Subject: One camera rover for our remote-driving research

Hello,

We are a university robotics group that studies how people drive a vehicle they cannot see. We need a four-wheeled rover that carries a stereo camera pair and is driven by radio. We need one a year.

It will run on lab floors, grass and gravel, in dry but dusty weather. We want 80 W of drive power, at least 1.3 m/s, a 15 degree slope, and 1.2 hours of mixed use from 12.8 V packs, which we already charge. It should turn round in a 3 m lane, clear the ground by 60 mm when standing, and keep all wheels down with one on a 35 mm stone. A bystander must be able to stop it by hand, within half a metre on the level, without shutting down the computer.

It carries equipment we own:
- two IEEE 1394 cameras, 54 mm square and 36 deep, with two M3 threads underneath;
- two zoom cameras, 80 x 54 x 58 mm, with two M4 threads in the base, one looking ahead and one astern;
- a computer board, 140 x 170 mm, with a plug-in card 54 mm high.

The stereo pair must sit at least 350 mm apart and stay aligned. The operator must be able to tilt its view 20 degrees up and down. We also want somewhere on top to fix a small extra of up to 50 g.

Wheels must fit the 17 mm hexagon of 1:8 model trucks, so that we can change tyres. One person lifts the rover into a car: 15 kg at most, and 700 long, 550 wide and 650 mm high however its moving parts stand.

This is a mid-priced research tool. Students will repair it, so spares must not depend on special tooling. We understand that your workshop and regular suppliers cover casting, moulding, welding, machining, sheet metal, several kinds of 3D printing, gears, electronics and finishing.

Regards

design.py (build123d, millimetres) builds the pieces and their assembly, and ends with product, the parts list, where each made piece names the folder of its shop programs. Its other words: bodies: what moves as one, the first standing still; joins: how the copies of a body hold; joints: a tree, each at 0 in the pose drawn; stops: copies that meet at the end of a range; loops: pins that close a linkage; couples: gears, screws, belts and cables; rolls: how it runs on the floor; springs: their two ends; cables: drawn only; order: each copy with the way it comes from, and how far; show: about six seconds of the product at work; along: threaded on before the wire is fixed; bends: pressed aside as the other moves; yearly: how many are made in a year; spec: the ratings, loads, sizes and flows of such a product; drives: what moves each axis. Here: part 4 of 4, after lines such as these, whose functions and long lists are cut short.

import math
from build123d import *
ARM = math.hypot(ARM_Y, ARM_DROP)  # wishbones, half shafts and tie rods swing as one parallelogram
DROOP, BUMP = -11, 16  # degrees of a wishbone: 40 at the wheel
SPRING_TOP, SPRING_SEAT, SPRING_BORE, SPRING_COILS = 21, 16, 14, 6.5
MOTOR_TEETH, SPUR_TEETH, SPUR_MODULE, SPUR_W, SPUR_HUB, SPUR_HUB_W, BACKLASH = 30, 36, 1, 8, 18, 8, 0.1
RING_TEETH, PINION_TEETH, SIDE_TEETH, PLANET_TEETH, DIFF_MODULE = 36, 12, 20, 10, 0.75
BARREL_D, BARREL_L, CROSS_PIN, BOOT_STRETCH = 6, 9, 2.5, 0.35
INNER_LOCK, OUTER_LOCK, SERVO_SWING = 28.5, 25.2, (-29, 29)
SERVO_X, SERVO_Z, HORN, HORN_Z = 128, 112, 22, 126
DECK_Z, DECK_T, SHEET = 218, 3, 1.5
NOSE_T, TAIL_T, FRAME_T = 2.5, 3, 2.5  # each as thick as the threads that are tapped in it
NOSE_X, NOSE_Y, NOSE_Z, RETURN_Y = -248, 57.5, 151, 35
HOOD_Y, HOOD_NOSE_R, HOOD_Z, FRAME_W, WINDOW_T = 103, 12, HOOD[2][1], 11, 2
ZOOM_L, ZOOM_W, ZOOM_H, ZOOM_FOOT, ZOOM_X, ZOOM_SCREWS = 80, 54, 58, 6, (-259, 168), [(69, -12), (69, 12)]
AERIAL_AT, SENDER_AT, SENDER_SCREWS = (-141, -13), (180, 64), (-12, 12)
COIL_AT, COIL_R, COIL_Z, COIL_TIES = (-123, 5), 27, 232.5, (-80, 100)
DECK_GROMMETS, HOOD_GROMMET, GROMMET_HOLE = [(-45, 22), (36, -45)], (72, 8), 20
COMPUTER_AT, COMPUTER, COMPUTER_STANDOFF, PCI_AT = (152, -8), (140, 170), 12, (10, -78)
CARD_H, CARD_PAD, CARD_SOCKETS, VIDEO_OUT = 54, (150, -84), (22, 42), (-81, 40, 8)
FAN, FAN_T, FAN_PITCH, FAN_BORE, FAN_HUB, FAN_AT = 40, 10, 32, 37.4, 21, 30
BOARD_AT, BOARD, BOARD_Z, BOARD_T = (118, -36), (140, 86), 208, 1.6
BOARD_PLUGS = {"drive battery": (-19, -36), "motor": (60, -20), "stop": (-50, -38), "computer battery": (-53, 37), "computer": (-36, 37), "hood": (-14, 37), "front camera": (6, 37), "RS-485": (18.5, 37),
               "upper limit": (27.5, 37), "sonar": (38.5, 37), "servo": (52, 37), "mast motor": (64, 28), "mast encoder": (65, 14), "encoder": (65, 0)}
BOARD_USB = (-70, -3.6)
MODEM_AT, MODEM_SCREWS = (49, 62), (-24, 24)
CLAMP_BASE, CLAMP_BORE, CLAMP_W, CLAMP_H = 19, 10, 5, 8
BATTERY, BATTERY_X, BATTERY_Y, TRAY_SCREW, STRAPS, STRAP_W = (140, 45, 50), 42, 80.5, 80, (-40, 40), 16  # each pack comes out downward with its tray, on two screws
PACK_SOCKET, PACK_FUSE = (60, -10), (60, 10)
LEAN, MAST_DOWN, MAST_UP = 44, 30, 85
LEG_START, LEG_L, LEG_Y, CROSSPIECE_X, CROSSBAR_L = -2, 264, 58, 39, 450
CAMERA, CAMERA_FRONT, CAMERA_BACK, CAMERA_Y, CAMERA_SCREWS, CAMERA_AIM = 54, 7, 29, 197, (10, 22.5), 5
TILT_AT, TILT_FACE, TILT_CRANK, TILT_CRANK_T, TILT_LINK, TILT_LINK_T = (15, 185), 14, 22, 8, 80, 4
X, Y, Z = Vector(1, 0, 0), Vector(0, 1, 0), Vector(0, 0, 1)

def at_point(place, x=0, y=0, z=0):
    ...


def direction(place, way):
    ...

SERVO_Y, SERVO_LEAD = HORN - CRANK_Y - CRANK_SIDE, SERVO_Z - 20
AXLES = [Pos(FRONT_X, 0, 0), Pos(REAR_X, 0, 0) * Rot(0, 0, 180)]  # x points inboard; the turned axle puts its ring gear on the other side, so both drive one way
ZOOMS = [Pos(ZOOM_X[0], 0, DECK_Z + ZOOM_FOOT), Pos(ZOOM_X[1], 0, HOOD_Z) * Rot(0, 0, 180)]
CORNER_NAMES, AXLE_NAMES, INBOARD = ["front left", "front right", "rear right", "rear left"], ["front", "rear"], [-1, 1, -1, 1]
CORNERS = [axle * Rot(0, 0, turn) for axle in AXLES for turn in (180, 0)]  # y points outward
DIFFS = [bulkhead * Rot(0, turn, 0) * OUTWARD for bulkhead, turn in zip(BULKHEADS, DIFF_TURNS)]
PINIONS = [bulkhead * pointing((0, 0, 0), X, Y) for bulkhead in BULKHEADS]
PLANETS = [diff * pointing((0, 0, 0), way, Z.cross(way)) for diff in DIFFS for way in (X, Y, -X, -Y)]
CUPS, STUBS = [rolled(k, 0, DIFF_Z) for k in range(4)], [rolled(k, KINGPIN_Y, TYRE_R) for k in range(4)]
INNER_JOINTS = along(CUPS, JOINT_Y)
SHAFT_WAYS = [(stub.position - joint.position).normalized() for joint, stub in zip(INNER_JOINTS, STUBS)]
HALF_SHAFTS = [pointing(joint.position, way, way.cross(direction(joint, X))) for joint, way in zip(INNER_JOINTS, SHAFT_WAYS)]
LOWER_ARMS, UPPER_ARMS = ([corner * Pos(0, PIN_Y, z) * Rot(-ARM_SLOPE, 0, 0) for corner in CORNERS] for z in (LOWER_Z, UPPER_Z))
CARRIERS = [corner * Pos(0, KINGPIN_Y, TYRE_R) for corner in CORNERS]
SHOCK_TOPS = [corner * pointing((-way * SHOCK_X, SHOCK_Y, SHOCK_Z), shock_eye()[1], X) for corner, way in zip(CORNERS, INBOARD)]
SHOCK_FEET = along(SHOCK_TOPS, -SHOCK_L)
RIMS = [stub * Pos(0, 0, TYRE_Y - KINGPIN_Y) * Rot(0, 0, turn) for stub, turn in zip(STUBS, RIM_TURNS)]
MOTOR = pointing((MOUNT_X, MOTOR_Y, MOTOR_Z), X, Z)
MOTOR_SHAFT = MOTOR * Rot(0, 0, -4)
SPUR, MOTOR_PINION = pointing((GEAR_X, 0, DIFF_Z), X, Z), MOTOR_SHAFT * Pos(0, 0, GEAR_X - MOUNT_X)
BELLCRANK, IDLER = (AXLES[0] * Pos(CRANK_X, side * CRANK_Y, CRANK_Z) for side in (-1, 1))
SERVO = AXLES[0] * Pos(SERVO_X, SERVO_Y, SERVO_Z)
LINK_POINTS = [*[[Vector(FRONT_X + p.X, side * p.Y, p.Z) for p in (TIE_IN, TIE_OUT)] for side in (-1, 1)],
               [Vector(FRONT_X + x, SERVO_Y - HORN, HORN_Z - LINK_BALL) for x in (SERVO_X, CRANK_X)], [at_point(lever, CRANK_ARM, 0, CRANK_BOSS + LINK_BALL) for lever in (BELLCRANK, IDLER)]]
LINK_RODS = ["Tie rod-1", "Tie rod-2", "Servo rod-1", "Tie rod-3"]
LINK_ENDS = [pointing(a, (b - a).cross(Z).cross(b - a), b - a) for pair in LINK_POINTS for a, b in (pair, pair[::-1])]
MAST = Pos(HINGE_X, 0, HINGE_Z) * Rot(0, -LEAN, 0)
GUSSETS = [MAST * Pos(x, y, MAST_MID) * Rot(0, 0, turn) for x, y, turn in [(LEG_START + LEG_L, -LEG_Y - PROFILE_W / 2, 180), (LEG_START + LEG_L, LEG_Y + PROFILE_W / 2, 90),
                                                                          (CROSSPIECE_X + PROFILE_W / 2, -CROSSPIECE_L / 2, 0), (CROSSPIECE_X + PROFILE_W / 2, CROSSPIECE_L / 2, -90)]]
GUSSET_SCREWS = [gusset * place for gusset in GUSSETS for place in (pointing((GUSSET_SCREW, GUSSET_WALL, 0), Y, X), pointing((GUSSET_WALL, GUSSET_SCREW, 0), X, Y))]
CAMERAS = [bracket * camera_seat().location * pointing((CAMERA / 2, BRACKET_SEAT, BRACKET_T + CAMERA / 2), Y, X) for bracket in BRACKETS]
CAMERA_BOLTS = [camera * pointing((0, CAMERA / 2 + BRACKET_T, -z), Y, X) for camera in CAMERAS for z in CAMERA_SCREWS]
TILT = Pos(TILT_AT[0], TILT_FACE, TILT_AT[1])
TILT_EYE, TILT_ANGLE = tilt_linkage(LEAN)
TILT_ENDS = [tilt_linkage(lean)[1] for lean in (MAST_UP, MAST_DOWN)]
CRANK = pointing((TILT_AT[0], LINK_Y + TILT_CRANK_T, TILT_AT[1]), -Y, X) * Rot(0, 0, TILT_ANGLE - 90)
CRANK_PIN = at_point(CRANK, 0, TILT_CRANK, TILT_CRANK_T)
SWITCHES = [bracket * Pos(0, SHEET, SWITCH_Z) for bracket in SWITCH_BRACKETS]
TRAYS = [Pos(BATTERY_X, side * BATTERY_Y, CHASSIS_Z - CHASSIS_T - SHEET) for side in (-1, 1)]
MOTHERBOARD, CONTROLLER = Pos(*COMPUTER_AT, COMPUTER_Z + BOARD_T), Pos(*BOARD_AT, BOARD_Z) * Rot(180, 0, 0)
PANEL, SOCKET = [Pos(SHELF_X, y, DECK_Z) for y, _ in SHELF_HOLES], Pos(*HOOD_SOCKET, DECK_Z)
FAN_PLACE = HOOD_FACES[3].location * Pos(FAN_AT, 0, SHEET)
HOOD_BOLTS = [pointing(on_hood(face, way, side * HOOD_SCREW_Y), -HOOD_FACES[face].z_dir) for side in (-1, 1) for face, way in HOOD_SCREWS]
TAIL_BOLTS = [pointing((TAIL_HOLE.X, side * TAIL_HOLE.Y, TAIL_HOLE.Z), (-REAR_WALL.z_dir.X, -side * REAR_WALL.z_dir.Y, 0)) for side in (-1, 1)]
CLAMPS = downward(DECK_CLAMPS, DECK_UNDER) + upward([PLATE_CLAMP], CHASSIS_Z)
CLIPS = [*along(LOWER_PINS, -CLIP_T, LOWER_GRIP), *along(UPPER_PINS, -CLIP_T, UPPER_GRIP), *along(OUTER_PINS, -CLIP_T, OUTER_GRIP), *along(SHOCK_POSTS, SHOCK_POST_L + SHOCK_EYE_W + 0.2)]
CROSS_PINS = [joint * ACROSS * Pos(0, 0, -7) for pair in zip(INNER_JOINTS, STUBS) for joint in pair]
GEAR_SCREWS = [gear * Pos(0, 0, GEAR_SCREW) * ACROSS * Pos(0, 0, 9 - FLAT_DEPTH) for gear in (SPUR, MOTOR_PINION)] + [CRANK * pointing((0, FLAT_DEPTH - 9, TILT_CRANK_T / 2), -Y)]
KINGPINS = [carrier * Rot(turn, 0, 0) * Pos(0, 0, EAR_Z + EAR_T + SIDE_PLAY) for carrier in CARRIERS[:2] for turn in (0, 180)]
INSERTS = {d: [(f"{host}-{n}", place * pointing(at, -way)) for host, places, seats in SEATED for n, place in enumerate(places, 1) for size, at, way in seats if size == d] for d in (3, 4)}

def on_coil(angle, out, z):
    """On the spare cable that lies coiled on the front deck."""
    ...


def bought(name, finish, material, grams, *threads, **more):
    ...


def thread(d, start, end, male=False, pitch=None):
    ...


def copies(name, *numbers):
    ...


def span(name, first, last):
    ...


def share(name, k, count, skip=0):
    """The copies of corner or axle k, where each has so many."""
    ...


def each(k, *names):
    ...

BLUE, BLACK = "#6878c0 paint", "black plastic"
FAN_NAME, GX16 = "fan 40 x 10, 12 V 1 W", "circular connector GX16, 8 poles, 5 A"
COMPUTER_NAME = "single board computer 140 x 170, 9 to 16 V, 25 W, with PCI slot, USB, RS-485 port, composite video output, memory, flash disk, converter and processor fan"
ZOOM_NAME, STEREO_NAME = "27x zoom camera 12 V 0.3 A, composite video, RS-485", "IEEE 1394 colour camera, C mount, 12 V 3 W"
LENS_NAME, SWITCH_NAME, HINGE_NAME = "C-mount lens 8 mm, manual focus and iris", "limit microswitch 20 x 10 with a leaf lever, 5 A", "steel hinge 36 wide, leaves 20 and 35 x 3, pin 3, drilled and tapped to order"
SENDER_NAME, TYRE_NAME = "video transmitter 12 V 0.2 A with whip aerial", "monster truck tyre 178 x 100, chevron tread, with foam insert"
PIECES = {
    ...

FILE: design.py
    "Socket nut": bought("brass panel nut M16 x 1", "nickel", "brass", 2.8, thread(16, (0, 0, 0), (0, 0, 3), False, 1)),
    "Fan": bought(FAN_NAME, BLACK, "PBT-GF30", 10),
    "Fan rotor": bought(FAN_NAME, BLACK, "PBT-GF30", 7),
    "Deck grommet": bought("rubber grommet for a 20 mm hole, 20 x 15, 3 mm panel", "black rubber", "rubber", 2.2, flexible=True),
    "Hood grommet": bought("rubber grommet for a 20 mm hole, 20 x 15, 1.5 mm panel", "black rubber", "rubber", 1.9, flexible=True),
    "Computer board": bought(COMPUTER_NAME, "#5c6428 plastic", "FR4", 130),
    "Computer parts": bought(COMPUTER_NAME, "dark grey plastic", "aluminium", 250),
    "PCI slot": bought(COMPUTER_NAME, "#f0e8d0 plastic", "PBT-GF30", 10),
    **{name: bought(COMPUTER_NAME, colour, "PBT-GF30", 2) for name, colour in (("Microphone socket", "#d86858 plastic"), ("Line socket", "#6890b0 plastic"), ("Speaker socket", "#a8b050 plastic"))},
    "Camera card": bought("PCI card with two IEEE 1394 ports and two video inputs", "#28241c plastic", "FR4", 60),
    "Radio modem": bought("radio modem 2.4 GHz, USB, 5 V 0.3 A", "dark grey plastic", "ABS", 30),
    "Cable tie": bought("nylon cable tie 3.5 x 100", "white plastic", "PA6", 0.4, flexible=True),
    "Harness clamp": bought("self-adhesive nylon cable clamp 19 x 19 with a ratchet strap, for bundles up to 10", BLACK, "PA6", 1.2),
    "Aerial": bought("2.4 GHz stub aerial on a self-adhesive ring foot", "white plastic", "ABS", 16),
    "Video sender": bought(SENDER_NAME, BLACK, "ABS", 70, *[thread(3, (0, y, 0), (0, y, 7)) for y in SENDER_SCREWS]),
    "Sender whip": bought(SENDER_NAME, "black rubber", "rubber", 1),
    "Zoom camera": bought(ZOOM_NAME, "#b0a49c paint", "aluminium", 270, *[thread(4, (x, y, 0), (x, y, 10)) for x, y in ZOOM_SCREWS]),
    "Zoom camera back": bought(ZOOM_NAME, BLACK, "ABS", 25),
    "Zoom lens": bought(ZOOM_NAME, BLACK, "ABS", 40),
    "Zoom glass": bought(ZOOM_NAME, "clear", "glass", 4),
    "Limit switch": bought(SWITCH_NAME, BLACK, "PBT-GF30", 1.6),
    **{name: bought(SWITCH_NAME, "stainless steel", "stainless spring steel 301", 0.2, flexible=True) for name in ("Switch lever", "Long switch lever")},
    "Stereo camera front": bought(STEREO_NAME, "black paint", "aluminium", 55, thread(25.4, (0, 0, 5), (0, 0, 0.5), False, 0.794)),
    "Stereo camera": bought(STEREO_NAME, "#88a0f0 paint", "aluminium", 150, *[thread(3, (0, CAMERA / 2, -z), (0, CAMERA / 2 - 7, -z)) for z in CAMERA_SCREWS]),
    "Lens": bought(LENS_NAME, "black paint", "aluminium", 80, thread(25.4, (0, 0, 0), (0, 0, -4), True, 0.794)),
    "Lens glass": bought(LENS_NAME, "clear", "glass", 4),
    "Lens cap": bought("push-on lens cap 39", BLACK, "LDPE", 2.5),
}
for title, piece in PIECES.items():
    if "bought" not in piece:
        piece["folder"] = title.lower().replace(" ", "_")

BODIES, JOINTS, LOOPS, COUPLES, STOPS, SPRINGS = {"chassis": []}, [], [], [], [], []
COILS, LEVERS = span("Shock spring", 1, 2) + span("Rear shock spring", 1, 2), ["Switch lever-1", "Long switch lever-1"]


def joint(name, on, parts, at, axis, kind="hinge", **more):
    """A joint, and the body of the same name that it moves."""
    BODIES[name] = parts
    JOINTS.append({"name": name, "type": kind, "on": on, "moves": name, "at": list(at), "axis": list(axis), **more})


def loop(first, second, at, axis=Z, **more):
    LOOPS.append({"between": [first, second], "at": list(at), "axis": list(axis), **more})


def gears(follows, drive, ratio, *between):
    COUPLES.append({"follows": follows, "drive": drive, "ratio": ratio, "between": list(between)})


joint("drive motor", "chassis", ["Drive motor shaft-1", "Motor pinion-1", "Hub screw-2"], MOTOR.position, X)
joint("centre shaft", "chassis", ["Centre shaft-1", "Spur gear-1", "Hub screw-1", *span("Coupling", 1, 4), *span("Coupling disc", 1, 2), *span("Coupling screw", 1, 4), *span("Bevel pinion", 1, 2),
                                  *span("Bearing inner", 9, 14), *span("Bearing spacer", 5, 6), *span("Pinion spacer", 1, 2)], SPUR.position, X)
gears("centre shaft", "drive motor", -MOTOR_TEETH / SPUR_TEETH, "Spur gear-1", "Motor pinion-1")
for a, axle in enumerate(AXLE_NAMES):
    joint(f"{axle} differential", "chassis", [*each(a, "Differential case", "Differential cover", "Ring gear", "Long planet pin", "Spider", "Grease plug"), *share("Ring gear screw", a, 4), *share("Short planet pin", a, 2),
                                              *share("Differential bearing inner", a, 2), *share("Differential shim", a, 2), *share("Output seal", a, 2)], DIFFS[a].position, Y)
    gears(f"{axle} differential", "centre shaft", -PINION_TEETH / RING_TEETH, *each(a, "Ring gear", "Bevel pinion"))
    for k in (2 * a, 2 * a + 1):
        joint(f"{CORNER_NAMES[k]} output", f"{axle} differential", [*each(k, "Side gear", "Drive cup", "Output pin"), f"Joint pin-{2 * k + 1}"], CUPS[k].position, direction(CUPS[k], Z))
    for n in range(4):
        joint(f"{axle} planet {n + 1}", f"{axle} differential", each(4 * a + n, "Planet gear"), DIFFS[a].position, direction(PLANETS[4 * a + n], Z))
        gears(f"{axle} planet {n + 1}", f"{CORNER_NAMES[2 * a]} output", -SIDE_TEETH / PLANET_TEETH, *each(4 * a + n, "Planet gear"), *each(2 * a, "Side gear"))
    gears(f"{CORNER_NAMES[2 * a + 1]} output", f"{axle} planet 1", -PLANET_TEETH / SIDE_TEETH, *each(2 * a + 1, "Side gear"), *each(4 * a, "Planet gear"))

for k, corner in enumerate(CORNER_NAMES):
    lengthwise, front, rings = direction(CORNERS[k], X), k < 2, share("Bearing outer", k, 2) + each(k, "Bearing sleeve")
    joint(f"{corner} suspension", "chassis", each(k, "Lower wishbone", "Shock screw", "Shock nut"), LOWER_ARMS[k].position, lengthwise, range=[DROOP, BUMP], holds_by="load", lifted=True)
    joint(f"{corner} upper wishbone", "chassis", each(k, "Upper wishbone"), UPPER_ARMS[k].position, lengthwise)
    joint(f"{corner} carrier", f"{corner} suspension", [*(each(k, "Steering carrier") if front else each(k - 2, "Rear carrier") + rings), *share("Outer hinge pin", k, 2), *share("E-clip", k, 4, 16)],
          at_point(LOWER_ARMS[k], 0, ARM), lengthwise)
    loop(f"{corner} carrier", f"{corner} upper wishbone", at_point(UPPER_ARMS[k], 0, ARM), lengthwise)
    joint(f"{corner} damper", "chassis", each(k, "Damper body"), SHOCK_TOPS[k].position, lengthwise)
    joint(f"{corner} damper rod", f"{corner} damper", each(k, "Damper rod", "Shock foot", "Bump rubber"), SHOCK_FEET[k].position, direction(SHOCK_TOPS[k], Z), "slide")
    loop(f"{corner} damper rod", f"{corner} suspension", SHOCK_FEET[k].position, lengthwise)
    STOPS += [{"joint": f"{corner} suspension", "at": end, "between": each(k, "Damper rod", "Damper body")} for end in (DROOP, BUMP)]
    SPRINGS.append({"copy": COILS[k], "from": [f"{corner} damper rod", list(at_point(SHOCK_FEET[k], z=SPRING_SEAT))], "to": [f"{corner} damper", list(at_point(SHOCK_TOPS[k], z=-SPRING_TOP))]})
    if front:
        joint(f"{corner} steering", f"{corner} carrier", [*each(k, "Knuckle"), *rings, *share("Pivot screw", k, 2), *each(2 * k + 1, "Link ball", "Link screw")], CARRIERS[k].position, Z,
              range=[-OUTER_LOCK, INNER_LOCK] if k == 0 else [-INNER_LOCK, OUTER_LOCK])
    joint(f"{corner} wheel", f"{corner} {'steering' if front else 'carrier'}", [*each(k, "Stub axle", "Bearing spacer", "Wheel hub", "Hub pin", "Rim", "Tyre", "Tyre foam", "Wheel washer", "Wheel nut"), *share("Bearing inner", k, 2),
                                                                             f"Joint pin-{2 * k + 2}"], RIMS[k].position, Y)
    joint(f"{corner} inner barrel", f"{corner} output", each(2 * k, "Joint barrel"), INNER_JOINTS[k].position, direction(INNER_JOINTS[k], X))
    joint(f"{corner} half shaft", f"{corner} inner barrel", each(k, "Half shaft", "Slide pin", "Shaft boot"), INNER_JOINTS[k].position, direction(HALF_SHAFTS[k], X))
    joint(f"{corner} plunge", f"{corner} half shaft", each(k, "Shaft sleeve"), STUBS[k].position, SHAFT_WAYS[k], "slide")
    joint(f"{corner} outer barrel", f"{corner} plunge", each(2 * k + 1, "Joint barrel"), STUBS[k].position, direction(HALF_SHAFTS[k], X))
    for end in (-1, 1):
        loop(f"{corner} outer barrel", f"{corner} wheel", at_point(STUBS[k], end * BARREL_D / 3), direction(STUBS[k], X))
    gears(f"{corner} wheel", f"{AXLE_NAMES[k // 2]} differential", 1, *each(2 * k + 1, "Joint pin", "Joint barrel"))

joint("steering servo", "chassis", ["Servo output-1", "Servo saver-1", "Servo screw-5", "Link ball-5", "Link screw-5"], SERVO.position, Z, range=list(SERVO_SWING))
joint("bellcrank", "chassis", ["Bellcrank-1", *copies("Link ball", 1, 6, 7), *copies("Link screw", 1, 6, 7)], BELLCRANK.position, Z)
joint("idler arm", "chassis", ["Idler arm-1", *copies("Link ball", 3, 8), *copies("Link screw", 3, 8)], IDLER.position, Z)
for n, (name, on, to) in enumerate([("left tie rod", "bellcrank", "front left steering"), ("right tie rod", "idler arm", "front right steering"), ("servo link", "steering servo", "bellcrank"), ("centre link", "bellcrank", "idler arm")]):
    joint(name, on, [LINK_RODS[n], *share("Link end", n, 2)], LINK_POINTS[n][0], direction(LINK_ENDS[2 * n], X), "ball")
    loop(name, to, LINK_POINTS[n][1], type="ball")

joint("mast tilt", "chassis", ["Left mast leg-1", "Right mast leg-1", "Crosspiece-1", "Crossbar-1", "Mast lug-1", "Pivot screw-6", "Striker-1", "Striker button-1", "Striker screw-1", "End cap-1", *span("Cap screw", 5, 7),
                               *span("Mast leaf", 1, 2), *span("Leaf screw", 1, 4), *span("Gusset", 1, 4), *span("Slot screw", 1, 12), *span("Mast nut", 1, 19), *span("Camera bracket", 1, 2)],
      MAST.position, -Y, range=[MAST_DOWN - LEAN, MAST_UP - LEAN])
CRANK_RANGE = [round(angle - TILT_ANGLE, 1) for angle in TILT_ENDS]
joint("tilt crank", "chassis", ["Tilt motor shaft-1", "Tilt crank-1", "Stop pin-1", "Hub screw-3", "Pivot screw-5"], CRANK.position, -Y, range=CRANK_RANGE)
STOPS += [{"joint": "tilt crank", "at": end, "between": ["Stop pin-1", "Tilt bracket-1"]} for end in CRANK_RANGE]
joint("tilt link", "tilt crank", ["Tilt link-1"], CRANK_PIN, -Y)
loop("tilt link", "mast tilt", TILT_EYE, -Y)
joint("fan", "chassis", ["Fan rotor-1"], FAN_PLACE.position, direction(FAN_PLACE, Z))
for k, side in enumerate(("left", "right")):
    joint(f"{side} camera aim", "mast tilt", [*each(k, "Stereo camera front", "Stereo camera", "Lens", "Lens glass"), *share("Camera screw", k, 2)] + ["Lens cap-1"] * (k == 0),
          CAMERA_BOLTS[2 * k].position, direction(CAMERAS[k], -Y), range=[-CAMERA_AIM, CAMERA_AIM], holds_by=[f"Camera screw-{2 * k + 2}", f"Camera bracket-{k + 1}"])
    STOPS += [{"joint": f"{side} camera aim", "at": end, "between": [f"Camera screw-{2 * k + 2}", f"Camera bracket-{k + 1}"]} for end in (-CAMERA_AIM, CAMERA_AIM)]

INSERTED = [(f"{name}-{n}", host, place) for name, d in (("Small insert", 3), ("Large insert", 4)) for n, (host, place) in enumerate(INSERTS[d], 1)]
for members in BODIES.values():
    members += [insert for insert, host, _ in INSERTED if host in members]

# Screws that have no lock nut go in with medium thread locker; the differential's flange and plug get sealant.
JOINS = [
    *[[insert, host, "press"] for insert, host, _ in INSERTED],  # knurled, and melted in with an iron
    *[[f"Tyre-{k}", f"Rim-{k}", "glue"] for k in range(1, 5)],
    *[[f"Tyre foam-{k}", f"Rim-{k}", "press"] for k in range(1, 5)],  # the foam is stretched over the rim
    *[[f"Hub pin-{k}", f"Wheel hub-{k}", "press"] for k in range(1, 5)],
    *[[f"Output pin-{k}", f"Drive cup-{k}", "press"] for k in range(1, 5)],
    *[[f"Joint pin-{2 * k - 1}", f"Drive cup-{k}", "press"] for k in range(1, 5)],
    *[[f"Joint pin-{2 * k}", f"Stub axle-{k}", "press"] for k in range(1, 5)],
    *[[f"Slide pin-{k}", f"Half shaft-{k}", "press"] for k in range(1, 5)],
    *[[f"Bump rubber-{k}", f"Damper rod-{k}", "press"] for k in range(1, 5)],
    *[[f"Shaft boot-{k}", f"Half shaft-{k}", "press"] for k in range(1, 5)],  # its collar is stretched on
    *[[ring, f"Bearing sleeve-{k + 1}", "press"] for k in range(4) for ring in share("Bearing outer", k, 2)],
    *[[f"Bearing sleeve-{k}", hub, "glue"] for k, hub in enumerate(["Knuckle-1", "Knuckle-2", "Rear carrier-1", "Rear carrier-2"], 1)],  # epoxy
    *[[pin, f"Differential case-{a + 1}", "press"] for a in range(2) for pin in each(a, "Long planet pin") + share("Short planet pin", a, 2)],
    *[[f"Differential bearing inner-{k + 1}", f"Differential {'cover' if k % 2 else 'case'}-{k // 2 + 1}", "press"] for k in range(4)],  # a push fit against the shoulder
    *[[nut, sheet, "press"] for nut, sheet in [("Skirt nut-1", "Left skirt-1"), ("Skirt nut-2", "Right skirt-1"), ("Bracket nut-1", "Tilt bracket-1"), ("Bracket nut-2", "Tilt bracket-1"),
                                               ("Roof nut-1", "Hood-1"), ("Tab nut-1", "Hood-1"), ("Tab nut-2", "Hood-1")]],
    *[[nut, "Chassis plate-1", "press"] for nut in span("Tray nut", 1, 4)],
    *[[standoff, "Deck-1", "press"] for standoff in span("Computer standoff", 1, 4) + span("Controller standoff", 1, 4)],
    ["Bearing outer-13", "Motor mount-1", "press"], ["Bearing outer-14", "Steering mount-1", "press"], ["Stop pin-1", "Tilt crank-1", "press"], ["End cap-1", "Crossbar-1", "press"],
    ["Lens cap-1", "Lens-1", "press"], ["Camera card-1", "PCI slot-1", "press"],  # pushed on or in by hand
    *[[f"{name}-1", "Computer board-1", "solder"] for name in ("Computer parts", "PCI slot", "Microphone socket", "Line socket", "Speaker socket")],
    *[[f"Lens glass-{k}", f"Lens-{k}", "glue"] for k in (1, 2)],
    *[[end, rod, "glue"] for n, rod in enumerate(LINK_RODS) for end in share("Link end", n, 2)],  # thread lock
    ["Aerial-1", "Deck-1", "glue"], ["Sonar pad-1", "Sonar-1", "glue"], ["Card pad-1", "Hood-1", "glue"],
    *[[clamp, "Deck-1", "glue"] for clamp in span("Harness clamp", 1, 4)], ["Harness clamp-5", "Chassis plate-1", "glue"],
]


def put(parts, way=None, travel=30, **more):
    return {"put": parts.split(", ") if isinstance(parts, str) else parts, **({"from": [round(v, 4) for v in way], "travel": travel} if way is not None else {}), **more}


def via(parts, *moves):
    return put(parts, path=[[round(v, 3) for v in move] for move in moves])


def group(name, *steps):
    return {"group": name, "steps": list(steps)}


def one_by_one(names, places, way=Z, travel=20):
    return [put([name], direction(place, way), travel) for name, place in zip(names, places)]


def with_inserts(host):
    return [put([host]), *[put([insert], direction(place, Z), 8) for insert, piece, place in INSERTED if piece == host]]


def prepared(host, way, travel):
    """A nylon piece gets its inserts on the bench, and then goes in."""
    return [group(host.lower(), *with_inserts(host)), put([f"@{host.lower()}"], way, travel)]


def bearing(n, kind="Bearing"):
    return [f"{kind} inner-{n}", f"{kind} outer-{n}"]


def clip_steps(*numbers):
    return [put([f"E-clip-{n}"], direction(CLIPS[n - 1], -X), 8) for n in numbers]


def corner_steps(k):
    """The half shaft with its stub axle, bearings and hub carrier."""
    out, shaft, barrel = direction(STUBS[k], Z), SHAFT_WAYS[k], direction(HALF_SHAFTS[k], X)
    hub = f"Knuckle-{k + 1}" if k < 2 else f"Rear carrier-{k - 1}"
    steps = [group(f"sleeve {k}", put(each(k, "Bearing sleeve")), put(bearing(2 * k + 1), -out, 8), put(each(k, "Bearing spacer"), out, 15), put(bearing(2 * k + 2), out, 8)),
             group(f"hub {k}", *with_inserts(hub), put([f"@sleeve {k}"], out, 20)),
             put(each(k, "Shaft sleeve")), put(each(2 * k + 1, "Joint barrel"), barrel, 15), put(each(k, "Stub axle"), out, 15),
             put([f"Joint pin-{2 * k + 2}"], direction(STUBS[k], X), 18), put([f"@hub {k}"], out, 100)]
    if k < 2:
        steps += [via(each(k, "Steering carrier"), -out * 12, Z * 1.5, -shaft * 100), *one_by_one(share("Pivot screw", k, 2), KINGPINS[2 * k:])]
    return group(f"corner {k}", *steps, put(each(k, "Wheel hub"), out, 55), put(each(k, "Hub pin"), direction(STUBS[k], X), 20), put(each(k, "Half shaft"), -shaft, 20),
                 put(each(k, "Slide pin"), direction(HALF_SHAFTS[k], Y), 14), put(each(k, "Shaft boot"), -shaft, 80), put(each(2 * k, "Joint barrel"), barrel, 15))

def axle_steps(a):
    ring_side, inboard, (near, far) = direction(DIFFS[a], Z), direction(AXLES[a], X), (2 * a, 2 * a + 1)
    outputs = {k: [put(each(k, "Differential shim"), direction(CUPS[k], Z), 10), put(bearing(k + 1, "Differential bearing"), direction(CUPS[k], Z), 10), put(each(k, "Output seal"), direction(CUPS[k], -Z), 30),
                   put(each(k, "Drive cup"), direction(CUPS[k], Z), 25), put(each(k, "Output pin"), direction(DIFFS[a], X), 22), put(each(k, "Side gear"), direction(CUPS[k], -Z), 30)] for k in (near, far)}
    steps = [
        group(f"cover {a}", put(each(a, "Differential cover")), *outputs[far]),
        group(f"pinion {a}", put(each(a, "Bevel pinion")), put(bearing(9 + 2 * a), inboard, 35), put([f"Bearing spacer-{5 + a}"], inboard, 30), put(bearing(10 + 2 * a), inboard, 20),
              put(each(a, "Pinion spacer"), inboard, 15), put(each(2 * a, "Coupling"), inboard, 15), put(each(2 * a, "Coupling screw"), direction(PINIONS[a], X), 10), put(each(a, "Coupling disc"), inboard, 8)),
        group(f"differential {a}", put(each(a, "Differential case")), *outputs[near], put(each(a, "Grease plug"), direction(DIFFS[a], X), 6), put(share("Planet gear", a, 4) + each(a, "Spider"), ring_side, 25),
              put(each(a, "Ring gear"), -ring_side, 65), *one_by_one(each(a, "Long planet pin") + share("Short planet pin", a, 2), [PLANETS[4 * a + n] for n in (0, 1, 3)], travel=28),
              put([f"@cover {a}"], ring_side, 20), put(share("Ring gear screw", a, 4), ring_side, 12), put([f"@pinion {a}"], inboard, 15)),
        put(each(a, "Lower bulkhead")), put([f"@differential {a}"], Z, 30), *prepared(f"Upper bulkhead-{a + 1}", Z, 30)]
    for k in (near, far):
        steps += [corner_steps(k), put([f"@corner {k}"], direction(CUPS[k], Z), 15), put([f"Joint pin-{2 * k + 1}"], direction(CUPS[k], X), 16),
                  put(each(k, "Lower wishbone"), -Z, 25), put(each(k, "Upper wishbone"), Z, 25)]
    steps += [put(each(a, "Upper brace"), -inboard, 20), put(each(a, "Lower brace"), -inboard, 10)]
    for k in (near, far):
        up = direction(SHOCK_TOPS[k], Z)
        steps += [put(each(k, "Lower hinge pin", "Upper hinge pin"), -inboard, 85), put(share("Outer hinge pin", k, 2), -inboard, 35),
                  *clip_steps(2 * k + 1, 2 * k + 2, 2 * k + 9, 2 * k + 10, *range(4 * k + 17, 4 * k + 21)),
                  group(f"shock {k}", put(each(k, "Damper body", "Damper rod")), put([COILS[k]], -up, 65), put(each(k, "Bump rubber"), -up, 25), *prepared(f"Shock foot-{k + 1}", -up, 15)),
                  put([f"@shock {k}"], up, 60), put(each(k, "Shock nut"), -Z, 12), put(each(k, "Shock screw"), -inboard, 45), put(each(k, "Shock post"), inboard, 12), *clip_steps(33 + k)]
    return group(f"axle {a}", *steps, put(each(a, "Shock tower"), inboard, 30), put(share("Cap screw", a, 2), inboard, 14))


def link_steps(n):
    return group(f"link {n}", put([LINK_RODS[n]]), *[put(each(2 * n + e, "Link end", "Link ball"), direction(LINK_ENDS[2 * n + e], -X), 12) for e in (0, 1)])


def gusset_steps(*numbers):
    """A gusset comes from the front, and then goes into its corner, tabs first."""
    return [via([f"Gusset-{n}"], direction(GUSSETS[n - 1], X + Y) * 2, -MAST_BACK * 25) for n in numbers]


def chassis_screws(a):
    return [put(each(a, "Bulkhead screw") + share("Tower screw", a, 2), -Z, 65), put(share("Lock nut", a, 2), Z, 10)]


def switch_steps(k):
    return group(f"switch {k}", put(each(k, "Switch bracket")), put([*each(k, "Limit switch"), LEVERS[k]], Z, 20), put(share("Switch screw", k, 2), -Y, 12), put(share("Switch nut", k, 2), Y, 5))


def zoom_parts(k):
    return each(k, "Zoom camera", "Zoom camera back", "Zoom lens", "Zoom glass")


UP_MAST, MAST_BACK, FAN_IN = direction(MAST, X), direction(MAST, -Z), direction(FAN_PLACE, Z)
ORDER = [
    put("Chassis plate-1"), put(span("Tray nut", 1, 4), Z, 5), put("Harness clamp-5", Z, 10), *[step for a in (0, 1) for step in (axle_steps(a), put([f"@axle {a}"], Z, 30), *chassis_screws(a))],
    link_steps(2), link_steps(3), group("horn", put("Servo saver-1"), put("@link 2", -Z, 10), put("Link screw-5", -Z, 16)),
    group("steering", *with_inserts("Steering mount-1"), put(bearing(14), -X, 10), *prepared("Bellcrank-1", Z, 10), *prepared("Idler arm-1", Z, 10), put(span("Bellcrank pivot", 1, 2), Z, 40),
          put("@link 3", Z, 10), put(span("Link screw", 7, 8), Z, 16), put("Steering servo-1, Servo output-1", Z, 35), put(span("Servo screw", 1, 4), Z, 12), put("@horn", Z, 12), put("Servo screw-5, Link screw-6", Z, 16)),
    group("drive", put("Motor mount-1"), put(bearing(13), X, 10), put("Drive motor-1, Drive motor shaft-1", -X, 35), put(span("Motor screw", 1, 4), X, 20),
          put("Motor pinion-1", X, 22), put("Hub screw-2", direction(MOTOR_SHAFT, X), 10), put("Centre shaft-1", -X, 80), put("Spur gear-1", X, 70), put("Hub screw-1", Z, 10),
          put("@steering", -X, 25), put("Coupling-2", -X, 12), put("Coupling-4", X, 12), put("Coupling screw-2, Coupling screw-4", Z, 10)),
    put("@drive", Z, 110), put(span("Chassis screw", 1, 5), -Z, 15),
    *[step for n in (0, 1) for step in (link_steps(n), put([f"@link {n}"], Z, 10), put(share("Link screw", n, 2), Z, 16))],
    group("mast", put("Crossbar-1"), put("Mast nut-2, Mast nut-9, Mast nut-10", -Y, 130), put("Mast nut-3, Mast nut-11, Mast nut-12", Y, 130),
          group("left leg", put("Left mast leg-1"), put("Mast nut-19", UP_MAST, 80), put("Mast nut-1", UP_MAST, 35), put("Mast nut-5", -UP_MAST, 95), put("Mast nut-14", -UP_MAST, 35), put("Mast nut-13", -UP_MAST, 25),
                put("Striker button-1", MAST_BACK, 10), put("Cap screw-5", MAST_BACK, 30), put("Striker-1", -MAST_BACK, 8), put("Striker screw-1", -MAST_BACK, 8)),
          group("right leg", put("Right mast leg-1"), put("Mast nut-4", UP_MAST, 35), put("Mast nut-8", -UP_MAST, 95), put("Mast nut-16", -UP_MAST, 35), put("Mast nut-15", -UP_MAST, 25)),
          group("crosspiece", put("Crosspiece-1"), put("Mast nut-6", -Y, 35), put("Mast nut-7, Mast nut-17, Mast nut-18", Y, 35), put("Mast lug-1", MAST_BACK, 10), put(span("Cap screw", 6, 7), MAST_BACK, 14)),
          put("@left leg", -UP_MAST, 20), put("@right leg", -UP_MAST, 20), *gusset_steps(1, 2), *one_by_one(span("Slot screw", 1, 4), GUSSET_SCREWS, travel=11),
          put("@crosspiece", MAST_BACK, 25), *gusset_steps(3, 4),
          *[via([f"Slot screw-{n + 1}"], direction(GUSSET_SCREWS[n], Z) * 27, -MAST_BACK * 30) for n in range(4, 8)],
          put("Mast leaf-1, Deck leaf-1", MAST_BACK, 10), put("Mast leaf-2, Deck leaf-2", MAST_BACK, 10), *[via(share("Leaf screw", k, 2), MAST_BACK * 10.3, Y * side * 40) for k, side in enumerate((-1, 1))],
          *[step for k in (0, 1) for step in (
              group(f"camera {k}", put(each(k, "Stereo camera front", "Stereo camera")), put(each(k, "Lens", "Lens glass"), direction(CAMERAS[k], Z), 10), put(each(k, "Camera bracket"), direction(CAMERAS[k], Y), 10),
                    put(share("Camera screw", k, 2), direction(CAMERAS[k], Y), 10)), put([f"@camera {k}"], UP_MAST, 15), put(share("Slot screw", k, 2, 8), UP_MAST, 12))],
          put("Lens cap-1", direction(CAMERAS[0], Z), 10), put("End cap-1", Y, 10)),
    group("deck", put("Deck-1"), put(span("Computer standoff", 1, 4), -Z, 15), put(span("Controller standoff", 1, 4), Z, 12), put(span("Deck grommet", 1, 2), Z, 8),
          put(span("Skirt stud", 1, 4), -Z, 8), put(span("Deck screw", 3, 6), Z, 10), put("Hood socket-1", Z, 15), put("Socket nut-1", -Z, 12),
          put(span("Hood cleat", 1, 4), Z, 15), put("Radio modem-1", Z, 20), put(span("Small screw", 1, 6), Z, 25),
          put(span("Deck post", 1, 2), -Z, 10), put(span("Post screw", 1, 2), Z, 20), put("Post nut-2, Post nut-4, Post nut-5", -Z, 95), put("Post nut-1, Post nut-3", -Z, 40),
          put("Camera foot-1", Z, 10), put(zoom_parts(0), Z, 10), put(span("Foot screw", 1, 2), -Z, 20), put("Aerial-1", Z, 10),
          group("tilt drive", put("Tilt bracket-1"), put(span("Bracket nut", 1, 2), -Z, 5), put("Tilt motor-1, Tilt motor shaft-1", Y, 30), put(span("Case screw", 1, 4), -Y, 12),
                group("crank", put("Tilt crank-1"), put("Stop pin-1", Y, 10)), put("@crank", -Y, 12), put("Hub screw-3", direction(GEAR_SCREWS[2], Z), 8)),
          put("@tilt drive", -Z, 10), put(span("Deck screw", 1, 2), Z, 10), put("Tilt link-1", (TILT_EYE - CRANK_PIN).normalized(), 90), put("Pivot screw-5", -Y, 15),
          put("@mast", Y, 1.5), put(span("Hinge screw", 1, 4), -Z, 8), put("Pivot screw-6", -Y, 13), switch_steps(0), put("@switch 0", -X, 6), put("Small screw-7", Z, 8),
          put("Controller board-1", -Z, 10), put(span("Board screw", 5, 8), -Z, 10), put(span("Harness clamp", 1, 4), -Z, 10)),
    put("@deck", Z, 70), put(span("Post foot screw", 1, 2), -Z, 65), via(span("Body screw", 1, 2), X * 22, Y * -200), via(span("Body screw", 3, 4), X * -22, Y * -200),
    group("tail", put("Tail panel-1"), put("Stop button-1", Z, 40), put("Stop button nut-1", -Z, 35), put("Main switch-1", -Z, 30), put("Main switch nut-1", Z, 30)),
    put("@tail", X, 15), put("Cap screw-8", X, 45), group("sonar", put("Sonar-1"), put("Sonar pad-1", X, 5)), put("@sonar", -X, 15), put("Nose panel-1", -X, 20),
    group("left skirt", put("Left skirt-1"), put("Skirt nut-1", -Z, 5)), group("right skirt", put("Right skirt-1"), put("Skirt nut-2", -Z, 5)),
    put("@left skirt", -Y, 170), put("@right skirt", Y, 170),
    put(span("Skirt screw", 1, 2), Z, 10), put(span("Nose screw", 1, 4), -X, 8), *one_by_one(span("Tail screw", 1, 2), TAIL_BOLTS, travel=8),
    put("Computer board-1, Computer parts-1, PCI slot-1, Microphone socket-1, Line socket-1, Speaker socket-1", Z, 15), *[via(copies("Board screw", k + 1, k + 3), Z * 8, Y * side * 60) for k, side in enumerate((-1, 1))], put("Camera card-1", Z, 12),
    group("hood", put("Hood-1"), put("Roof nut-1, Tab nut-1, Tab nut-2, Card pad-1", -Z, 5), put("Left window frame-1", -Y, 20), put("Right window frame-1", Y, 20), *one_by_one(span("Hood screw", 1, 10), HOOD_BOLTS, travel=8), put("Hood grommet-1", Z, 8),
          put(zoom_parts(1), Z, 10), put("Video sender-1, Sender whip-1", Z, 10), put(span("Case screw", 5, 6) + span("Sender screw", 1, 2), -Z, 10),
          put("Fan-1, Fan rotor-1", FAN_IN, 10), put(span("Fan screw", 1, 4), -FAN_IN, 18), put(span("Fan nut", 1, 4), FAN_IN, 8),
          put("Hood tab-1", Z, 8), put(span("Hood screw", 15, 16), Z, 8), switch_steps(1), put("@switch 1", Z, 8), put("Small screw-8", Z, 8)),
    via("@hood", Z * 16, X * 10, UP_MAST * 80, X * 260), put(span("Hood screw", 11, 12), -X, 8), put(span("Hood screw", 13, 14), X, 8),
    via("Hood plug-1", Z * 6, X * 16, Y * -110), put("Window-1", -Y, 10), put("Window-2", Y, 10), put(span("Window screw", 1, 4), -Y, 8), put(span("Window screw", 5, 8), Y, 8),
    put(span("Cable tie", 1, 2), in_place="tied"),
    *[step for k in range(4) for step in (group(f"wheel {k}", put(each(k, "Rim")), put(each(k, "Tyre", "Tyre foam"), direction(RIMS[k], -Z), 110)),
                                          put([f"@wheel {k}"], direction(RIMS[k], Z), 100), *[put([piece], direction(RIMS[k], Z), 20) for piece in each(k, "Wheel washer", "Wheel nut")])],
    *[step for k in (0, 1) for step in (group(f"pack {k}", put(each(k, "Battery tray")), put(each(k, "Battery"), Z, 20), put(share("Battery strap", k, 2), in_place="tied")),
                                        put([f"@pack {k}"], -Z, 68), put(share("Tray screw", k, 2), -Z, 10))],
]


def cable(d, first, *points, last, finish="black rubber", moving=0):
    """A cable through points; it leaves along first and arrives along last. So many of the points ride on the mast."""
    points = [Vector(p) for p in points]
    ways = [Vector(first), *[(b - p).normalized() + (p - a).normalized() for a, p, b in zip(points, points[1:], points[2:])], Vector(last)]
    through = [["mast tilt" if n < moving else "chassis", [round(v, 1) for v in p], [round(v, 3) for v in way.normalized()]] for n, (p, way) in enumerate(zip(points, ways))]
    return {"d": d, "finish": finish, "through": through}


def plug(name, x=0, y=0):
    """The last stretch of a lead, up into its plug on the controller."""
    return [at_point(CONTROLLER, BOARD_PLUGS[name][0] + x, BOARD_PLUGS[name][1] + y, BOARD_T + z) for z in (14, 1)]


def passing(grommet, z, x, y, way=-1, slant=0):
    """The stretch of a cable within a grommet, so far off its middle."""
    return [(grommet[0] + x + end * slant, grommet[1] + y, z - 1 + end * way * 4) for end in (-1, 1)]


def coil(out, start, end, top):
    """Turns of spare cable, clockwise and falling to the aerial's foot."""
    return [on_coil(angle, out, top + (COIL_Z - top) * (start - angle) / (start - end)) for angle in range(start, end - 1, -45)]


def front_hole(x, y):
    return passing(DECK_GROMMETS[0], DECK_Z, x, y, slant=2)


def deck_hole(x, y, way=-1):
    return passing(DECK_GROMMETS[1], DECK_Z, x, y, way)


def hood_hole(x, y):
    return passing(HOOD_GROMMET, HOOD_Z, x, y)


def pole(k, y):
    return at_point(TRAYS[k], PACK_SOCKET[0], PACK_SOCKET[1] + y, SHEET + BATTERY[2] + 8)


def clamped(k, y=0, z=0):
    """The stretch of a lead within a harness clamp, so far off its middle."""
    return [at_point(CLAMPS[k], end * CLAMP_W / 2, 0, CLAMP_H) + Vector(0, y, z) for end in (-1, 1)]


def tail_way(k, y, way=1):
    """The stretch of a lead up through a clamp over the rear shocks, and down to the tail panel's lower edge."""
    up, down = ([at_point(CLAMPS[k], x, 0, CLAMP_H + drop) + Y * y for x, drop in arc] for arc in ([(-17, 11), (-10, 3)], [(10, 3), (17, 11), (20, 27)]))
    return [*up, *clamped(k, y), *down][::way]


def to_hood_plug(x, y):
    return [at_point(SOCKET, x + 14, y, 47), at_point(SOCKET, x, y, 32)]


RED, CARD_X, PORTS_X = "red rubber", COMPUTER_AT[0] + PCI_AT[0] - 70, COMPUTER_AT[0] - 72
SWITCH_TAGS = [at_point(PANEL[1], x, y, -TAIL_T - 22) for y in (-5, 5) for x in (-8, 8)]
FIREWIRE = [at_point(camera, 0, 14, -CAMERA_FRONT - CAMERA_BACK - 8) for camera in CAMERAS]
VIDEO_PLUGS, SUPPLY_PLUGS = ([at_point(zoom, ZOOM_L + x, -12, z) for zoom in ZOOMS] for x, z in ((16, 40), (12, 22)))
CARD_VIDEO = [at_point(MOTHERBOARD * Pos(*PCI_AT), -82, 9, z) for z in CARD_SOCKETS]
CABLES = [
    # Batteries and main switch; the leads are long enough to unplug a pack that has been let down
    cable(3.5, Z, pole(0, -3.6), (86, -87, 150), (51, -67, 139), (19, -49, 108), (24, -47, 91), *clamped(4, -2), (63, -47, 94), (178, -57, 159), (186, -60, 178), *tail_way(2, 3.1),
          (243, -56, 163), (254, -44, 165), SWITCH_TAGS[0], last=Z, finish=RED),
    cable(3.5, -Z, SWITCH_TAGS[1], (255, -47, 160), (242, -60, 159), *tail_way(2, -0.5, -1), (193, -64, 169), (180, -62, 160), (108, -5, 181), *plug("drive battery", 3.6), last=Z, finish=RED),
    cable(3.5, Z, pole(0, 3.6), (89, -80, 149), (48, -61, 137), (19, -44, 107), (26, -42, 90), *clamped(4, 2), (54, -41, 90), (89, -12, 167), *plug("drive battery", -3.6), last=Z),
    cable(2.5, Z, pole(1, -3.6), (86, 70, 150), (32, 73, 150), (14, 68, 182), (32, 66, 205), *clamped(1, 3.3, 0.5), (134, 63, 197), *tail_way(3, 1.5)[2:], (244, 58, 169), (253, 27, 177), SWITCH_TAGS[2], last=Z, finish=RED),
    cable(2.5, -Z, SWITCH_TAGS[3], (268, -37, 175), (244, -63, 166), *tail_way(2, -3.6, -1), (182, -67, 172), (74, -77, 180), *plug("computer battery", -4), last=Z, finish=RED),
    cable(2.5, Z, pole(1, 3.6), (84, 75, 147), (31, 77, 156), (10, 67, 186), (31, 61, 200), *clamped(1, 1, 3.3), (64, 61, 202), (67, 50, 175), (64, -11, 162), (60, -58, 172), *plug("computer battery", 4), last=Z),
    # Motors, sensors and stop button
    cable(3, -X, at_point(MOTOR, 0, 19, -112), (-35, 10, 122), (-22, 21, 141), (8, 51, 165), (30, 57, 197), *clamped(1, -2, -2), (65, 57, 199), (96, 49, 171), (162, -6, 168), *plug("motor", 0, 2.5), last=Z, finish=RED),
    cable(3, -X, at_point(MOTOR, 0, -19, -112), (-35, 52, 122), (-20, 55, 142), (10, 60, 174), (30, 63, 196), *clamped(1, 1.6, -2.6), (70, 62, 195), (106, 44, 171), (166, -2, 172), *plug("motor", 0, -2.5), last=Z),
    cable(3, -X, at_point(MOTOR, z=-152), (-75, 28, 120), (-62, 36, 141), (-30, 43, 156), (2, 52, 176), (32, 56, 202), *clamped(1, -2.6, 1.6), (67, 55, 202), (93, 44, 171), (161, -20, 160), *plug("encoder"), last=Z),
    *[cable(2, X, at_point(TILT, 98, 16.5, z), (130, 26, TILT_AT[1] + z * 0.7 - 4), (150, 0, 168 + z / 3), (174, -56 + z / 6, 172), *plug("mast motor", 0, -z / 6), last=Z, finish=finish) for z, finish in ((12, RED), (-12, "black rubber"))],
    cable(2.5, X, at_point(TILT, 101, 16.5), (139, 27, 180), (163, 1, 163), (180, -39, 166), *plug("mast encoder"), last=Z),
    *[cable(1.3, X, at_point(SERVO, 30.3, y, SERVO_LEAD - SERVO_Z), (-48, SERVO_Y + y, SERVO_LEAD), (-20, y - 44, 102), (40, y - 42, 122), (150, y - 60, 144), *plug("servo", 1.8 * y), last=Z, finish=finish)
      for y, finish in ((-1.4, "black rubber"), (0, RED), (1.4, "orange rubber"))],
    cable(3, -Z, at_point(PANEL[0], z=-32), (254, 44, 167), (239, 57, 168), *tail_way(3, -1.7, -1)[:-2], (171, 53, 192), (84, 10, 170), *plug("stop"), last=Z),
    cable(2.5, -Y, (NOSE_X + 5.5, -10, 200), (NOSE_X + 5.5, -21, 200), (-234, -31, 200), (-180, -34, 200), (-60, -40, 209), *clamped(0, 0.3, 3.2), (6, -48, 206), (47, -75, 187), (140, -77, 177), *plug("sonar"), last=Z),
    cable(2, -X, at_point(SWITCHES[0], -8.3, 3.2, -4.6), (-108, -44, 226), (-104, -32, 229), (-80, -18, 222), (-58, 10, 223), *front_hole(0, -5.8), (-42, 5, 204), (-35, -35, 205), *clamped(0, 3.4, -0.6),
          (1, -40, 199), (43, -59, 177), (126, -66, 168), *plug("upper limit"), last=Z),
    # The hood's leads end in one plug
    cable(4.5, -Z, at_point(SOCKET, z=-12), (36, -26, 182), (62, -46, 170), (96, -64, 172), *plug("hood"), last=Z),
    cable(2, -X, at_point(SWITCHES[1], -8.3, 3.2, -4.6), (80, -58, 290), (71, -20, 298), *hood_hole(0, -6.4), (70, -12, 268), *to_hood_plug(0, -2.6), last=-Z),
    *[cable(1.2, Y, at_point(FAN_PLACE, -10, -FAN / 2, 5 + y), (190 - y / 2, 40 - y, 272), (120, 44 - y, 278), (69 + y, 24 - y, 270), *to_hood_plug(-2.4, 0.6 - y), last=-Z, finish=finish)
      for y, finish in ((-0.6, RED), (0.6, "black rubber"))],
    # Computer
    cable(4, -X, (COMPUTER_AT[0] - 40, 53, 247), (86, 48, 248), (52, 4, 244), (50, -34, 241), *deck_hole(4, 3), (49, -50, 188), (71, -66, 178), *plug("computer"), last=Z),
    cable(3, -X, (PORTS_X, -34, 234), (54, -44, 239), *deck_hole(3.5, -2), (35, -51, 189), (15, -43, 184), (14, -34, 196), (31, -31, 203), at_point(CONTROLLER, *BOARD_USB, 8.4), last=X),
    cable(2, -X, (PORTS_X, -40, 232), (66, -56, 226), (52, -66, 234), (36, -58, 234), *deck_hole(-5, -2), (40, -60, 183), (116, -70, 172), *plug("RS-485"), last=Z, finish="orange rubber"),
    cable(3, -Y, (MODEM_AT[0] + 8, MODEM_AT[1] - 14, 227), (60, 26, 227), (PORTS_X, 14, 233), last=X),
    cable(2, X, (AERIAL_AT[0] + 31, AERIAL_AT[1], 221), (-90, -6, 221), (-60, 18, 223), *front_hole(-4, 0), (-46, 16, 207), (-35, -35, 208), *clamped(0, 2.8, 1.8), (28, -38, 197), *deck_hole(-3, 4, 1), (43, -34, 232),
          (46, 10, 226), (MODEM_AT[0] - 8, MODEM_AT[1] - 14, 228), last=Y),
    # Zoom cameras and video sender
    cable(4.5, X, VIDEO_PLUGS[0], (-151, -6, 262), *coil(0, 135, -630, COIL_Z + 9.2), (-90, 29, 229), (-62, 26, 231), *front_hole(1, 3), (-40, 20, 194), (-49, 3, 183), (-60, -36, 190), (-48, -48, 200),
          *clamped(0, -2.4, 0.6), (-7, -47, 204), (16, -65, 172), (38, -65, 180), *deck_hole(-1, -4.5, 1),
          (44, -63, 249), CARD_VIDEO[0], last=X),
    cable(4, X, SUPPLY_PLUGS[0], (-152, -2, 247), *coil(-4.6, 135, -630, COIL_Z + 9.2), (-92, 22, 228), (-60, 19, 229), *front_hole(1.5, -2), (-39, 13, 195), (-45, -6, 189), (-47, -30, 194), (-37, -40, 200),
          *clamped(0, 0.3, -2.7), (-8, -41, 200), (59, -70, 165), (110, -73, 166), *plug("front camera"), last=Z),
    cable(4.5, -X, VIDEO_PLUGS[1], (52, 21, 322), (35, 33, 301), (24, 22, 287), (26, 2, 289), (48, -4, 305), (63, 1, 301), *hood_hole(-3.5, -2), (63, -1, 272), (42, -44, 275), CARD_VIDEO[1], last=X),
    cable(3, -X, SUPPLY_PLUGS[1], (50, 15, 326), (40, 16, 314), *hood_hole(-4.5, 3), (60, 5, 274), *to_hood_plug(2, 0), last=-Z),
    cable(3, -X, (SENDER_AT[0] - 18, 56, 297), (120, 54, 292), (84, 43, 295), (71, 25, 301), *hood_hole(0, 5.9), (69, 24, 264), (62, 30, 245), at_point(MOTHERBOARD, *VIDEO_OUT), last=X),
    cable(2, -X, (SENDER_AT[0] - 18, 66, 297), (110, 62, 291), (76, 47, 290), (61, 25, 299), *hood_hole(-3, 5.6), (61, 13, 265), *to_hood_plug(0, 2.6), last=-Z),
    # Stereo cameras; on the roof their leads lie below the zoom camera's view
    cable(5, direction(CAMERAS[0], Y), FIREWIRE[0], (162, -194, 433), (174, -175, 391), (184, -140, 354), (190, -86, 321), (202, -44, 302), (217, -7, 287), (200, 10, 291), (182, 4, 293), (172, -28, 292), (157, -47, 292), (130, -45, 292),
          (101, -39, 293), (76, -33, 301), (66, -17, 311), (69, -2, 307), *hood_hole(3.5, -2.5), (72, -3, 266), (56, -61, 260), (66, -86, 263), (CARD_X, -89.8, 261), last=X, moving=4),
    cable(5, direction(CAMERAS[1], Y), FIREWIRE[1], (162, 198, 433), (172, 195, 393), (177, 172, 366), (180, 111, 356), (178, 66, 352), (166, 41, 346), (149, 34, 323), (132, 36, 297), (109, 44, 295), (88, 32, 309), (80, 17, 306),
          *hood_hole(3.9, 2.9), (86, -3, 254), (62, -69, 277), (71, -86, 274), (CARD_X, -89.8, 271), last=X, moving=4),
]


def scene(seconds, motor, servo, crank, bump=(0, 0, 0, 0)):
    return {"move": {"drive motor": motor, "steering servo": servo, "tilt crank": crank, **{f"{corner} suspension": lift for corner, lift in zip(CORNER_NAMES, bump)}}, "seconds": seconds}


product = {
    "name": "Big Foot stereo camera rover",
    "yearly": 1,
    "pieces": PIECES,
    "bodies": BODIES,
    "joins": JOINS,
    "joints": JOINTS,
    "loops": LOOPS,
    "couples": COUPLES,
    "stops": STOPS,
    "springs": SPRINGS,
    "bends": [["Switch lever-1", "Striker-1"], ["Long switch lever-1", "Striker button-1"], *[each(k, "Bump rubber", "Damper body") for k in range(4)], *[each(k, "Shaft boot", "Shaft sleeve") for k in range(4)]],
    "rolls": {"along": [-1, 0, 0], "wheels": [[f"{corner} wheel", f"Tyre-{k + 1}"] for k, corner in enumerate(CORNER_NAMES)], "driven_by": "rear left wheel"},
    "drives": [
        {"joint": "drive motor", "by": ["Drive motor-1", "Drive motor shaft-1"], "rated": 1.2, "peak": 3, "speed": 3420, "brake": True},  # 3.6:1 to the four wheels: 3.8 N m in all, 1.5 m/s
        {"joint": "steering servo", "by": ["Steering servo-1", "Servo output-1"], "rated": 1.1, "peak": 3.2, "speed": 300},
        # Its driver holds the mast motor to 0.94 A, half its rated torque. It has no brake: the worm locks itself
        {"joint": "tilt crank", "by": ["Tilt motor-1", "Tilt motor shaft-1"], "rated": 1.7, "peak": 1.7, "speed": 60, "brake": True},
    ],
    # Drive rail: left battery, 12.8 V, 25 A fuse on the pack, through the 30 A main switch to J1; 20.6 A at most.
    #   Drive motor (7 A, chopped at 17.5 A by U2, read on A6): bridge U1, 30 A relay K2, two 2.5 mm2 leads from J3. Released, K2 brakes it through R21.
    #   Behind the relay K1, read on A7: mast motor (held to 0.94 A), U3, two leads from J4; servo rail, 6 V, 3 A from U4; the drive motor's brake (0.3 A), two cores in the encoder's lead from J8. Steering servo: pin D9 of A1, three cores from J5.
    #   Stop button: two cores from J11, fused at 0.5 A, read on A0. It feeds the coils of K1 and K2 and the enable pins of U1.
    # Computer rail: right battery, 12.8 V, through the main switch's second pole to J2 and a 5 A fuse; the stop button leaves it on.
    #   Computer (2.1 A, and 0.5 A for the stereo cameras over IEEE 1394): J6. USB to A1 and to the radio modem, whose coax goes to the aerial. RS-485 to J12, and on to both zoom cameras.
    #   Camera rail: 12 V at most, from the regulator U5. Front zoom camera (0.3 A): four cores from J7. Eight cores from J13 to the hood's plug: rear zoom camera (0.3 A), video sender (0.2 A), fan (0.08 A).
    #   Video: a coax from each zoom camera to the card's two inputs, and one from the computer's composite output to the sender.
    # Logic rail: 5 V, 0.07 A from the regulator of A1. Drive encoder: D2 and D3, J8. Mast encoder: A2 and A3, J14. Sonar: I2C, J9. Limit switches: D7, J10, and D8 through the hood's plug.
    "cables": CABLES,
    "order": ORDER,
    "show": [scene(1.6, -990, 0, -65), scene(0.6, -990, 27, -65), scene(1, -990, -27, -30), scene(0.6, -990, 0, 0),
             scene(0.7, -1400, 0, 0, bump=(14, 14, 0, 0)), scene(0.7, -1800, 0, 0, bump=(0, 0, 14, 14)), scene(0.8, -2200, 0, 25)],
    "spec": {"size": [608, CROSSBAR_L + 2, 513], "grams": 13000, "volts": 12.8, "watts": 80, "run_hours": 1.2},
}
